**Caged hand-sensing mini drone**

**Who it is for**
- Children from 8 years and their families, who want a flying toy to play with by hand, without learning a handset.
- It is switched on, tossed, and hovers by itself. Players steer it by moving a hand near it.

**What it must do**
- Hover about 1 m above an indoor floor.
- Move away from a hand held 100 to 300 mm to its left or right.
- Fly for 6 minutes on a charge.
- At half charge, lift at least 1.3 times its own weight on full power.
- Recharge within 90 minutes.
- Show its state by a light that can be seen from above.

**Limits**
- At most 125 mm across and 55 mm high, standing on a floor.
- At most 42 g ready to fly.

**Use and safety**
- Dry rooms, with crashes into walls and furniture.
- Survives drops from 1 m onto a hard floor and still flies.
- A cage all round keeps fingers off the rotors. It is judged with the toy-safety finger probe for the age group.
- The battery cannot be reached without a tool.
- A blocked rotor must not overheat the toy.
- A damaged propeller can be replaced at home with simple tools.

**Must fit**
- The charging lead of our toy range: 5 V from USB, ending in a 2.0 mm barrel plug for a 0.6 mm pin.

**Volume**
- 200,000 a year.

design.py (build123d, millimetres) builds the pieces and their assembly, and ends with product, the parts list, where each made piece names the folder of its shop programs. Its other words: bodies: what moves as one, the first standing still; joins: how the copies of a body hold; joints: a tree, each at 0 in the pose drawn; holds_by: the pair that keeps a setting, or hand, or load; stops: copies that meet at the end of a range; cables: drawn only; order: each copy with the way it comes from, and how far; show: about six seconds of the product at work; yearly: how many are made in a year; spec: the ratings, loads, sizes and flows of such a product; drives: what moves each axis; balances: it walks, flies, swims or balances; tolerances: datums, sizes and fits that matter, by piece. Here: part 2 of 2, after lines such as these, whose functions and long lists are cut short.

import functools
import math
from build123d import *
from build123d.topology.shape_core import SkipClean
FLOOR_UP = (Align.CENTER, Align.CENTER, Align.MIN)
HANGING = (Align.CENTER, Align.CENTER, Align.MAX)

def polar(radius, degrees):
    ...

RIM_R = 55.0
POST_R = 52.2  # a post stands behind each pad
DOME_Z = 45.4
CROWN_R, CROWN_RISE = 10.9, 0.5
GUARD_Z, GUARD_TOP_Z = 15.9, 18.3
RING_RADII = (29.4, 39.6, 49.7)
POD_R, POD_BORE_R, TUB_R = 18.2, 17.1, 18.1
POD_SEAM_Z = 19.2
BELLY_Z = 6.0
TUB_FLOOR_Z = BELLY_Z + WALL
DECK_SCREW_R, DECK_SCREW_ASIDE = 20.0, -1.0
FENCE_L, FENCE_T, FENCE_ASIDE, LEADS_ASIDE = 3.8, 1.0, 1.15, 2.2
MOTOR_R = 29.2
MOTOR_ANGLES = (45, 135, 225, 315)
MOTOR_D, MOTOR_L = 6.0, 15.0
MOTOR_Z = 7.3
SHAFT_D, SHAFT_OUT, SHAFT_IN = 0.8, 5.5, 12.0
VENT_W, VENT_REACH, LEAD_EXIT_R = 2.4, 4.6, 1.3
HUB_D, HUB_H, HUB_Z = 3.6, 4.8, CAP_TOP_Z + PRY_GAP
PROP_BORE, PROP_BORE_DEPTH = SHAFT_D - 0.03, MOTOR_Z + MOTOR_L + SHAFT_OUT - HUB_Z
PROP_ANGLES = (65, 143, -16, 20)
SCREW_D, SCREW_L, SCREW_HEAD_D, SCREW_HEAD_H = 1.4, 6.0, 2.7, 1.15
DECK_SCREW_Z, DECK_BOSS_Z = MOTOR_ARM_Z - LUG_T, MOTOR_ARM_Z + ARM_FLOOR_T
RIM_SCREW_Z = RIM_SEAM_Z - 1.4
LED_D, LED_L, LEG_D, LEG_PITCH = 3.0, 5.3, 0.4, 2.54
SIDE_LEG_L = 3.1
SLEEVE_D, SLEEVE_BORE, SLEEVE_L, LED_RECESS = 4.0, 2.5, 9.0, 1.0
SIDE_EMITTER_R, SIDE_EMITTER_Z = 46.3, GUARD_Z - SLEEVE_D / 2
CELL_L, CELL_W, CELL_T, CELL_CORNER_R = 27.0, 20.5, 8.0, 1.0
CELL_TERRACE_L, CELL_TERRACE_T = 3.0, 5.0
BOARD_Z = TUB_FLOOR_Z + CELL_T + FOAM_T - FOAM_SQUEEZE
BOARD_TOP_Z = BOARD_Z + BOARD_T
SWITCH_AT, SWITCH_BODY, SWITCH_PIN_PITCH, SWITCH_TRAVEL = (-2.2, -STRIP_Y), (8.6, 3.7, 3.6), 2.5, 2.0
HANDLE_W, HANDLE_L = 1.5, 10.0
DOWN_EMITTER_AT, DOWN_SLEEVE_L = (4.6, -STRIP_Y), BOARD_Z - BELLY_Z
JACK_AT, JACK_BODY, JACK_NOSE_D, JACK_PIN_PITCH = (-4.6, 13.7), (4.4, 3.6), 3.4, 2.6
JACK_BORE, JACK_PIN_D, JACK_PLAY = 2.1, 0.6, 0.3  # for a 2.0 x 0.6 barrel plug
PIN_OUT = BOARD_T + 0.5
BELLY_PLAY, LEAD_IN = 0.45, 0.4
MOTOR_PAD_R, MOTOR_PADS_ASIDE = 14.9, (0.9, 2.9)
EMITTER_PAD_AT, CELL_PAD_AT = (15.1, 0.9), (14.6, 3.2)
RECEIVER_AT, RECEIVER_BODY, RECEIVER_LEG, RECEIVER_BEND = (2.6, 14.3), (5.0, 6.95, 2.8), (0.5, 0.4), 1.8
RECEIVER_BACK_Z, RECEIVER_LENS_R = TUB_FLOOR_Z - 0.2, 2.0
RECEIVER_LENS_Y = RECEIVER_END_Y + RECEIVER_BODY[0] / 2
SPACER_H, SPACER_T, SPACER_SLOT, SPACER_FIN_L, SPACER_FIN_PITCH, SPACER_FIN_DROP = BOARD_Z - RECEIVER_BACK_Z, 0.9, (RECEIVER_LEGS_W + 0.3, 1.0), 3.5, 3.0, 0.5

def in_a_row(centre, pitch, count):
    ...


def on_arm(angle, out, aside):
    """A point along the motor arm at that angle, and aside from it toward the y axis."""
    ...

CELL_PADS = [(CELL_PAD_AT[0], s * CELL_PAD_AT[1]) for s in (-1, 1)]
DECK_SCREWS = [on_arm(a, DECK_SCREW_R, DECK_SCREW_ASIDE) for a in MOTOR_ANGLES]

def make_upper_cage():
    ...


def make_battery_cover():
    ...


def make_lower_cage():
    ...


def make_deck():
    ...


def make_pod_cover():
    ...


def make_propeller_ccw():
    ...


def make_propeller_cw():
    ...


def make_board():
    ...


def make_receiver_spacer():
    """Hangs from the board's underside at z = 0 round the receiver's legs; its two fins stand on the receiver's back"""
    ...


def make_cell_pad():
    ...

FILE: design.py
def sleeve(length):
    with BuildPart() as tube:
        with BuildSketch():
            Circle(SLEEVE_D / 2)
            Circle(SLEEVE_BORE / 2, mode=Mode.SUBTRACT)
        extrude(amount=length)
    return tube.part


def make_emitter_sleeve():
    return sleeve(SLEEVE_L)


def make_down_sleeve():
    """It butts on the board, and so sets the down emitter's height and aim"""
    return sleeve(DOWN_SLEEVE_L)


# Bought parts


def make_motor_can():
    with BuildPart() as can:
        Cylinder(MOTOR_D / 2, MOTOR_L, align=FLOOR_UP)
        chamfer(can.edges().filter_by(GeomType.CIRCLE), 0.3)
        with Locations((0, 0, MOTOR_L)):
            Cylinder(1.3, 0.6, align=FLOOR_UP)
            with Locations((0, 0, 0.6)):
                Cylinder(SHAFT_D / 2 + 0.02, SHAFT_IN + 0.7, align=HANGING, mode=Mode.SUBTRACT)
    return can.part


def make_motor_rotor():
    with BuildPart() as rotor:
        with Locations((0, 0, MOTOR_L - SHAFT_IN)):
            Cylinder(SHAFT_D / 2, SHAFT_IN + SHAFT_OUT, align=FLOOR_UP)
        chamfer(rotor.edges().sort_by(Axis.Z)[-1], 0.15)
    return rotor.part


def make_cell():
    with BuildPart() as cell:
        with BuildSketch():
            RectangleRounded(CELL_L, CELL_W, CELL_CORNER_R)
        extrude(amount=CELL_T)
        fillet(cell.edges().filter_by(Plane.XY), 0.8)
        # The thinner end holds the tabs and the protection circuit
        with Locations((CELL_L / 2, 0, CELL_TERRACE_T)):
            Box(2 * CELL_TERRACE_L, CELL_W + 2, CELL_T, align=FLOOR_UP, mode=Mode.SUBTRACT)
    return cell.part


def diode(leg_length):
    """Lens at the origin, looking down; legs up."""
    with BuildPart() as led:
        Cylinder(LED_D / 2, LED_L, align=FLOOR_UP)
        fillet(led.edges().sort_by(Axis.Z)[0], LED_D / 2 - 0.1)
        with Locations((0, 0, LED_L)), GridLocations(LEG_PITCH, 0, 2, 1):
            Cylinder(LEG_D / 2, leg_length, align=FLOOR_UP)
    return led.part


def make_side_emitter():
    return diode(SIDE_LEG_L)


def make_down_emitter():
    return diode(BOARD_Z + PIN_OUT - BELLY_Z - LED_RECESS - LED_L)


def make_receiver():
    """Its back is at z = 0 and its legs rise along z through the origin; the lens looks down."""
    (_, length, thick), (leg_w, leg_t) = RECEIVER_BODY, RECEIVER_LEG
    with BuildPart() as receiver:
        with Locations((0, -RECEIVER_BEND - length / 2)):
            Box(*RECEIVER_BODY, align=HANGING)
        fillet(receiver.edges().filter_by(Axis.Z).group_by(Axis.Y)[0], 1.0)
        with Locations((0, RECEIVER_LENS_Y - RECEIVER_AT[1], -thick)):
            Sphere(RECEIVER_LENS_R)
        for x, _ in in_a_row((0, 0), LEG_PITCH, 3):
            with BuildSketch(Plane.YZ.offset(x)):
                with BuildLine():
                    FilletPolyline((-RECEIVER_BEND - 0.5, -thick / 2), (0, -thick / 2), (0, SPACER_H + PIN_OUT), radius=0.8)
                trace(line_width=leg_t)
            extrude(amount=leg_w / 2, both=True)
    return receiver.part


def make_charge_socket():
    """Hangs from the board's underside at z = 0, mouth down."""
    length = BOARD_Z - TUB_FLOOR_Z - 0.2
    with BuildPart() as jack:
        Box(*JACK_BODY, length, align=HANGING)
        fillet(jack.edges().filter_by(Axis.Z), 0.6)
        Cylinder(JACK_NOSE_D / 2, BOARD_Z - BELLY_Z, align=HANGING)
        chamfer(jack.edges().sort_by(Axis.Z)[0], LEAD_IN)
        with Locations((0, 0, BELLY_Z - BOARD_Z)):
            Cylinder(JACK_BORE / 2, 7.5, align=FLOOR_UP, mode=Mode.SUBTRACT)
            with Locations((0, 0, 1)):
                Cylinder(JACK_PIN_D / 2, 7, align=FLOOR_UP)
        with GridLocations(JACK_PIN_PITCH, 0, 2, 1):
            Cylinder(0.3, PIN_OUT, align=FLOOR_UP)
    return jack.part


def make_switch_body():
    """Hangs from the board's underside at z = 0."""
    with BuildPart() as body:
        Box(*SWITCH_BODY, align=HANGING)
        with Locations((0, 0, -1.0)):
            Box(4.0 + SWITCH_TRAVEL, 2.6, SWITCH_BODY[2] - 1.5, align=HANGING, mode=Mode.SUBTRACT)
            Box(HANDLE_W + SWITCH_TRAVEL + 0.2, HANDLE_W + 0.2, SWITCH_BODY[2], align=HANGING, mode=Mode.SUBTRACT)
        with GridLocations(SWITCH_PIN_PITCH, 0, 3, 1):
            Cylinder(0.3, PIN_OUT, align=FLOOR_UP)
    return body.part


def make_switch_slider():
    with BuildPart() as slider:
        with Locations((0, 0, -1.05)):
            Box(4.0, 2.5, SWITCH_BODY[2] - 1.6, align=HANGING)
            Box(HANDLE_W, HANDLE_W, SWITCH_BODY[2] + HANDLE_L - 1.05, align=HANGING)
    return slider.part


def make_screw():
    with BuildPart() as screw:
        Cylinder(SCREW_HEAD_D / 2, SCREW_HEAD_H, align=FLOOR_UP)
        fillet(screw.edges().sort_by(Axis.Z)[-1], 0.5)
        Cylinder(SCREW_D / 2, SCREW_L - 1.1, align=HANGING)
        with Locations((0, 0, -SCREW_L)):
            Cone(0.15, SCREW_D / 2, 1.1, align=FLOOR_UP)
        with Locations((0, 0, SCREW_HEAD_H)), PolarLocations(0, 2, 0, 180):
            Box(1.5, 0.35, 0.6, align=HANGING, mode=Mode.SUBTRACT)
    return screw.part


MOTOR_PLACES = [(*polar(MOTOR_R, a), MOTOR_Z) for a in MOTOR_ANGLES]
PROP_PLACES = [Location((x, y, HUB_Z), (0, 0, a)) for (x, y, _), a in zip(MOTOR_PLACES, PROP_ANGLES)]
SIDE_PLACES = [Rot(0, 0, a) * Pos(SIDE_EMITTER_R, 0, SIDE_EMITTER_Z) * Rot(0, -90, 0) * Rot(0, 0, 90) for a in (0, 180)]
DOWN_PLACE = Pos(*DOWN_EMITTER_AT, BELLY_Z)

if __name__ == "__main__":
    lower_cage, upper_cage, deck = make_lower_cage(), make_upper_cage(), make_deck()
    pod_cover, battery_cover = make_pod_cover(), make_battery_cover()
    propeller_cw, propeller_ccw = make_propeller_cw(), make_propeller_ccw()
    can_cw, can_ccw, rotor_cw, rotor_ccw = make_motor_can(), make_motor_can(), make_motor_rotor(), make_motor_rotor()
    board, cell, cell_pad = make_board(), make_cell(), make_cell_pad()
    side_sleeve, down_sleeve, side_emitter, down_emitter = make_emitter_sleeve(), make_down_sleeve(), make_side_emitter(), make_down_emitter()
    receiver, receiver_spacer = make_receiver(), make_receiver_spacer()
    charge_socket, switch_body, switch_slider, screw = make_charge_socket(), make_switch_body(), make_switch_slider(), make_screw()
    assembly = Compound(children=[
        Location() * lower_cage,  # Lower cage-1
        Location() * upper_cage,  # Upper cage-1
        Location() * deck,  # Motor deck-1
        Location() * pod_cover,  # Pod cover-1
        Location() * battery_cover,  # Battery cover-1
        *[Location(at) * can_cw for at in MOTOR_PLACES[0::2]],  # Motor CW
        *[Location(at) * can_ccw for at in MOTOR_PLACES[1::2]],  # Motor CCW
        *[Location(at) * rotor_cw for at in MOTOR_PLACES[0::2]],  # Motor shaft CW
        *[Location(at) * rotor_ccw for at in MOTOR_PLACES[1::2]],  # Motor shaft CCW
        *[place * propeller_cw for place in PROP_PLACES[0::2]],  # Propeller CW
        *[place * propeller_ccw for place in PROP_PLACES[1::2]],  # Propeller CCW
        Location((0, 0, TUB_FLOOR_Z)) * cell,  # Battery cell-1
        Location((-CELL_TERRACE_L / 2, 0, TUB_FLOOR_Z + CELL_T)) * cell_pad,  # Cell pad-1
        Location((0, 0, BOARD_Z)) * board,  # Flight board-1
        *[place * side_sleeve for place in SIDE_PLACES],  # Emitter sleeve
        DOWN_PLACE * down_sleeve,  # Down sleeve-1
        *[place * Pos(0, 0, LED_RECESS) * side_emitter for place in SIDE_PLACES],  # Side emitter
        DOWN_PLACE * Pos(0, 0, LED_RECESS) * down_emitter,  # Down emitter-1
        Location((*RECEIVER_AT, RECEIVER_BACK_Z)) * receiver,  # Infrared receiver-1
        Location((*RECEIVER_AT, BOARD_Z)) * receiver_spacer,  # Receiver spacer-1
        Location((*JACK_AT, BOARD_Z)) * charge_socket,  # Charge socket-1
        Location((*SWITCH_AT, BOARD_Z)) * switch_body,  # Power switch-1
        Location((SWITCH_AT[0] + SWITCH_TRAVEL / 2, SWITCH_AT[1], BOARD_Z)) * switch_slider,  # Switch slider-1
        *[Location((*at, DECK_SCREW_Z), (180, 0, 0)) * screw for at in DECK_SCREWS],  # Screw
        *[Location((*polar(POST_R, a), RIM_SCREW_Z), (180, 0, 0)) * screw for a in MOTOR_ANGLES],  # Screw
    ])


def lead(d, colour, points):
    return {"d": d, "finish": f"{colour} plastic", "through": [["frame", list(at), list(way)] for at, way in points]}


def motor_lead(angle, pole, colour):
    """From under the motor's end cap up the socket's vent, along the arm behind the fence and down into the board."""
    def turned(out, aside, up):
        return *on_arm(angle, out, aside), up

    bend, dip, apart, pad = 1.6, 45, (pole - 0.5) * 0.6, MOTOR_PADS_ASIDE[pole]
    lowest, lying_z = MOTOR_R - LEAD_EXIT_R - polar(bend, dip)[1], DECK_BOSS_Z + 1.0 - 0.6 * pole
    return lead(0.5, colour, [
        (turned(MOTOR_R - LEAD_EXIT_R, apart, MOTOR_Z), turned(-1, 0, -math.tan(math.radians(dip)))),
        (turned(lowest, apart, MOTOR_Z + polar(bend, dip)[0] - bend), turned(-1, 0, 0)),
        (turned(lowest - bend, apart, MOTOR_Z + polar(bend, dip)[0]), (0, 0, 1)),
        (turned(lowest - bend, apart, lying_z - bend), (0, 0, 1)),
        (turned(lowest - bend - 1.3, apart + 0.95, lying_z), turned(-1, 0.75, 0)),
        (turned(DECK_SCREW_R + FENCE_L / 2 - 0.3, LEADS_ASIDE - 0.1, lying_z), turned(-1, 0.05, 0)),
        (turned(DECK_SCREW_R - 0.6, LEADS_ASIDE, lying_z + 0.6), turned(-1, 0, 0.6)),
        (turned(MOTOR_PAD_R + bend, (LEADS_ASIDE + pad) / 2, BOARD_TOP_Z + bend), turned(-1, (pad - LEADS_ASIDE) / 3, 0)),
        (turned(MOTOR_PAD_R, pad, BOARD_TOP_Z), (0, 0, -1)),
    ])


def emitter_lead(way, side, colour):
    """From the board through the notch in the pod's seam, along the arm, and round its back to a leg of the diode."""
    leg, bend, out = SIDE_EMITTER_R - LED_RECESS - LED_L - SIDE_LEG_L, 1.8, side * 0.35
    points = [
        ((EMITTER_PAD_AT[0], side * EMITTER_PAD_AT[1], BOARD_TOP_Z), (0, 0, 1)),
        ((EMITTER_PAD_AT[0] + bend, side * 0.5, BOARD_TOP_Z + bend), (1, -0.2 * side, 0)),
        ((POD_R + 1, out, POD_SEAM_Z + 0.1), (1, 0, -0.3)),
        ((POD_R + 5, out, GUARD_TOP_Z + 0.4), (1, 0, 0)),
        ((RING_RADII[0] - 0.3, 1.75 + out, GUARD_TOP_Z + 1.4), (1, 0.3, 0)),
        ((RING_RADII[0] + 2.45, 2.6 + 0.4 * side, GUARD_Z + 1.1), (0.3, 0, -1)),
        ((leg - 2.9 + 0.3 * side, 1.2 + 0.9 * side, SIDE_EMITTER_Z + 0.4), (1, -0.85 + out, -0.4)),
        ((leg, side * LEG_PITCH / 2, SIDE_EMITTER_Z), (1, 0, 0)),
    ]
    return lead(0.6, colour, [((way * x, y, z), (way * u, v, w)) for (x, y, z), (u, v, w) in points])


def cell_lead(pad, colour):
    """From the cell's protection circuit round its end and up through the board, to be soldered on top."""
    (x, y), z, bend = pad, TUB_FLOOR_Z + CELL_TERRACE_T + 0.7, 3.2
    return lead(1.0, colour, [
        ((CELL_L / 2 - CELL_TERRACE_L, y, z), (1, 0, 0)),
        ((x - bend, y, z), (1, 0, 0)),
        ((x, y, z + bend), (0, 0, 1)),
        ((x, y, BOARD_Z), (0, 0, 1)),
    ])


BLUE = "#1f9be4 metallic paint"
MOTOR = "coreless brushed motor 6 x 15, shaft 0.8, 3.7 V, 0.68 A, winding 0.94 ohm, 70000 rpm, "
EMITTER = "infrared emitter diode 3 mm flangeless, 940 nm, 50 mA"
SWITCH = "slide switch SS12D00 G10, 0.5 A, with detent"
ROTORS = [(f"rotor {k + 1}", ("CW", "CCW")[k % 2], k // 2 + 1) for k in range(4)]  # joint, hand, copy
LEAD_COLOURS = {"CW": ("red", "blue"), "CCW": ("white", "black")}
ON_BOARD = ["Power switch-1", "Charge socket-1", "Infrared receiver-1", "Down emitter-1"]
UP, DOWN = [0, 0, 1], [0, 0, -1]

product = {
    "name": "Caged hand-sensing mini drone (toy quadcopter)",
    "yearly": 200000,
    "pieces": {
        "Lower cage": {"folder": "lower_cage", "material": "ABS", "finish": BLUE},
        "Upper cage": {"folder": "upper_cage", "material": "ABS", "finish": BLUE},
        "Motor deck": {"folder": "deck", "material": "ABS", "finish": BLUE},
        "Battery cover": {"folder": "battery_cover", "material": "ABS", "finish": BLUE},
        "Pod cover": {"folder": "pod_cover", "material": "PC", "finish": "#3fa9e6 clear plastic"},
        "Propeller CW": {"folder": "propeller_cw", "material": "PA6", "finish": "black plastic"},
        "Propeller CCW": {"folder": "propeller_ccw", "material": "PA6", "finish": "black plastic"},
        "Flight board": {"folder": "board", "material": "FR4", "finish": "blue plastic"},
        "Cell pad": {"folder": "cell_pad", "material": "foam", "finish": "black foam"},
        "Emitter sleeve": {"folder": "emitter_sleeve", "material": "silicone", "finish": "black rubber"},
        "Down sleeve": {"folder": "down_sleeve", "material": "silicone", "finish": "black rubber"},
        "Receiver spacer": {"folder": "receiver_spacer", "material": "PP", "finish": "black plastic"},
        **{f"Motor {hand}": {"bought": MOTOR + hand, "material": "steel", "finish": "nickel", "grams": 1.7} for hand in LEAD_COLOURS},
        **{f"Motor shaft {hand}": {"bought": MOTOR + hand, "material": "steel", "finish": "steel", "grams": 0.1} for hand in LEAD_COLOURS},
        "Battery cell": {"bought": "lithium polymer battery 802025, 3.7 V 0.3 Ah 20C, with 6 A protection circuit", "finish": "aluminium", "grams": 7.5},
        "Side emitter": {"bought": EMITTER, "finish": "clear", "grams": 0.1},
        "Down emitter": {"bought": EMITTER + ", long legs", "finish": "clear", "grams": 0.1},
        "Infrared receiver": {"bought": "infrared receiver module TSOP38438, 38 kHz, 3 V, 0.4 mA, legs bent square", "finish": "black plastic", "grams": 0.3},
        "Charge socket": {"bought": "upright DC socket for a 2.0 x 0.6 barrel plug, 5 V 0.5 A", "finish": "black plastic", "grams": 0.3},
        "Power switch": {"bought": SWITCH, "finish": "steel", "grams": 0.25},
        "Switch slider": {"bought": SWITCH, "finish": "black plastic", "grams": 0.05},
        "Screw": {"bought": "TAPPING 1.4x6"},
    },
    "bodies": {
        "frame": ["Lower cage-1"],
        **{name: [f"Motor shaft {hand}-{n}", f"Propeller {hand}-{n}"] for name, hand, n in ROTORS},
        "slider": ["Switch slider-1"],
    },
    "joins": [
        # Each motor is gripped by crush ribs at both ends, not by its drafted bore
        *[[f"Motor {hand}-{n}", seat, "press"] for _, hand, n in ROTORS for seat in ("Lower cage-1", "Motor deck-1")],
        *[[f"Propeller {hand}-{n}", f"Motor shaft {hand}-{n}", "press"] for _, hand, n in ROTORS],
        *[[f"Emitter sleeve-{n}", f"Side emitter-{n}", "press"] for n in (1, 2)],
        *[[f"Emitter sleeve-{n}", "Lower cage-1", "snap"] for n in (1, 2)],
        ["Down sleeve-1", "Down emitter-1", "press"],
        *[[part, "Flight board-1", "solder"] for part in ON_BOARD],
        *[["Cell pad-1", part, "glue"] for part in ("Battery cell-1", "Flight board-1")],
    ],
    "joints": [
        *[{"name": name, "type": "hinge", "on": "frame", "moves": name, "at": [x, y, HUB_Z], "axis": DOWN if hand == "CW" else UP} for (name, hand, _), (x, y, _) in zip(ROTORS, MOTOR_PLACES)],
        {"name": "power", "type": "slide", "on": "frame", "moves": "slider", "at": [*SWITCH_AT, BOARD_Z - 2], "axis": [1, 0, 0], "range": [-SWITCH_TRAVEL, 0], "holds_by": ["Switch slider-1", "Power switch-1"]},
    ],
    "stops": [{"joint": "power", "at": at, "between": ["Switch slider-1", "Power switch-1"]} for at in (-SWITCH_TRAVEL, 0)],
    # Direct drive, rated 0.3 mN m at 0.68 A, and run at up to 48,000 rpm. With 17 % of the lift lost in the cage, hover takes
    # 0.35 mN m and 0.78 A at 36,100 rpm. On full throttle a half-spent cell sags to 3.2 V: 41,500 rpm, 1.0 A and 50 g of lift.
    # The blades' lift and drag and the cell's 0.13 ohm are estimates; the motors are ordered by their winding's resistance.
    "drives": [{"joint": name, "by": [f"Motor {hand}-{n}", f"Motor shaft {hand}-{n}"], "rated": 0.0003, "peak": 0.0008, "speed": 288000} for name, hand, n in ROTORS],
    "balances": True,
    # Rails
    #   VBAT  cell, 3.7 V, 2.4 A in hover and 4.1 A on full throttle, on the red and black cell leads
    #   VSW   VBAT behind the load switch Q5, which the power switch SW1 turns on and a live charging plug holds off
    #   +3V0  regulator U3 on VSW or VCHG, 3.0 V, 30 mA: controller U1, gyro U2, status light and, behind its filter, the receiver
    #   VCHG  charge socket J1, 5 V, 0.25 A, through the charger U4 and the fuse F1 to VBAT
    # Loads
    #   Motors 1 to 4: VSW, low-side switches Q1 to Q4 and the shunt R24; two leads each up the sockets and along the motor arms
    #   Emitters: VSW and the transistors Q6 to Q8, 35 mA in pulses; a red and a white lead along each side arm
    #   Down emitter, receiver, power switch and charge socket: soldered through the board
    "cables": [
        *[motor_lead(angle, pole, colour) for angle, (_, hand, _) in zip(MOTOR_ANGLES, ROTORS) for pole, colour in enumerate(LEAD_COLOURS[hand])],
        *[emitter_lead(way, side, colour) for way in (1, -1) for side, colour in ((-1, "red"), (1, "white"))],
        *[cell_lead(pad, colour) for pad, colour in zip(CELL_PADS, ("red", "black"))],
    ],
    # Every lead is soldered on the bench, the cell's last, and the electrical set goes in as one. The motors and
    # side emitters hang on it by their leads, and are listed where they are pushed home
    "order": [
        {"group": "receiver", "steps": [{"put": ["Infrared receiver-1"]}, {"put": ["Receiver spacer-1"], "from": UP, "travel": 15}]},
        {"group": "down emitter", "steps": [{"put": ["Down emitter-1"]}, {"put": ["Down sleeve-1"], "from": DOWN, "travel": 15}]},
        {"group": "electrical set", "steps": [
            {"put": ["Flight board-1"]},
            {"put": ["Power switch-1", "Switch slider-1"], "from": DOWN, "travel": 5},
            {"put": ["Charge socket-1"], "from": DOWN, "travel": 5},
            {"put": ["@down emitter"], "from": DOWN, "travel": 5},
            {"put": ["Cell pad-1"], "from": DOWN, "travel": 15},
            {"put": ["Battery cell-1"], "from": DOWN, "travel": 15},
            {"put": ["@receiver"], "from": DOWN, "travel": 15},
        ]},
        *[{"group": f"emitter {n}", "steps": [{"put": [f"Side emitter-{n}"]}, {"put": [f"Emitter sleeve-{n}"], "from": [way, 0, 0], "travel": 12}]} for n, way in ((1, 1), (2, -1))],
        {"put": ["Lower cage-1"]},
        {"put": ["@electrical set"], "from": UP, "travel": 30},
        *[{"put": [f"Motor {hand}-{n}", f"Motor shaft {hand}-{n}"], "from": UP, "travel": 25} for _, hand, n in ROTORS],
        *[{"put": [f"@emitter {n}"], "from": DOWN, "travel": 18} for n in (1, 2)],
        {"put": ["Pod cover-1"], "from": UP, "travel": 15},
        {"put": ["Motor deck-1"], "from": UP, "travel": 15},
        {"put": ["Battery cover-1"], "from": DOWN, "travel": 20},
        {"put": [f"Screw-{n}" for n in (1, 2, 3, 4)], "from": DOWN, "travel": 25},
        {"put": [f"Propeller {hand}-{n}" for _, hand, n in ROTORS], "from": UP, "travel": 10},
        {"put": ["Upper cage-1"], "from": UP, "travel": 20},
        {"put": [f"Screw-{n}" for n in (5, 6, 7, 8)], "from": DOWN, "travel": 30},
    ],
    "show": [
        {"move": {"power": -SWITCH_TRAVEL}, "seconds": 0.4},
        {"move": {"power": 0}, "seconds": 0.4},
        {"light": True, "seconds": 0.6},
        {"move": {name: 720 for name, _, _ in ROTORS}, "seconds": 1.6},
        {"move": {name: 4320 for name, _, _ in ROTORS}, "seconds": 3, "steady": True},
    ],
    # The press is all that drives a propeller, so its bore stays under the shaft at both ends of the band
    "tolerances": {f"Propeller {hand}": {"features": [{"at": [0, 0, PROP_BORE_DEPTH / 2], "d": PROP_BORE, "size": [-0.04, 0.02]}]} for hand in LEAD_COLOURS},
    # The budget is 33 g, and as drawn it weighs 37.7
    "spec": {"size": [2 * RIM_R, 2 * RIM_R, DOME_Z + CROWN_RISE], "grams": 37.7, "volts": 3.7, "watts": 9, "run_hours": 0.1, "use": "toy", "drop_mm": 1000},
}
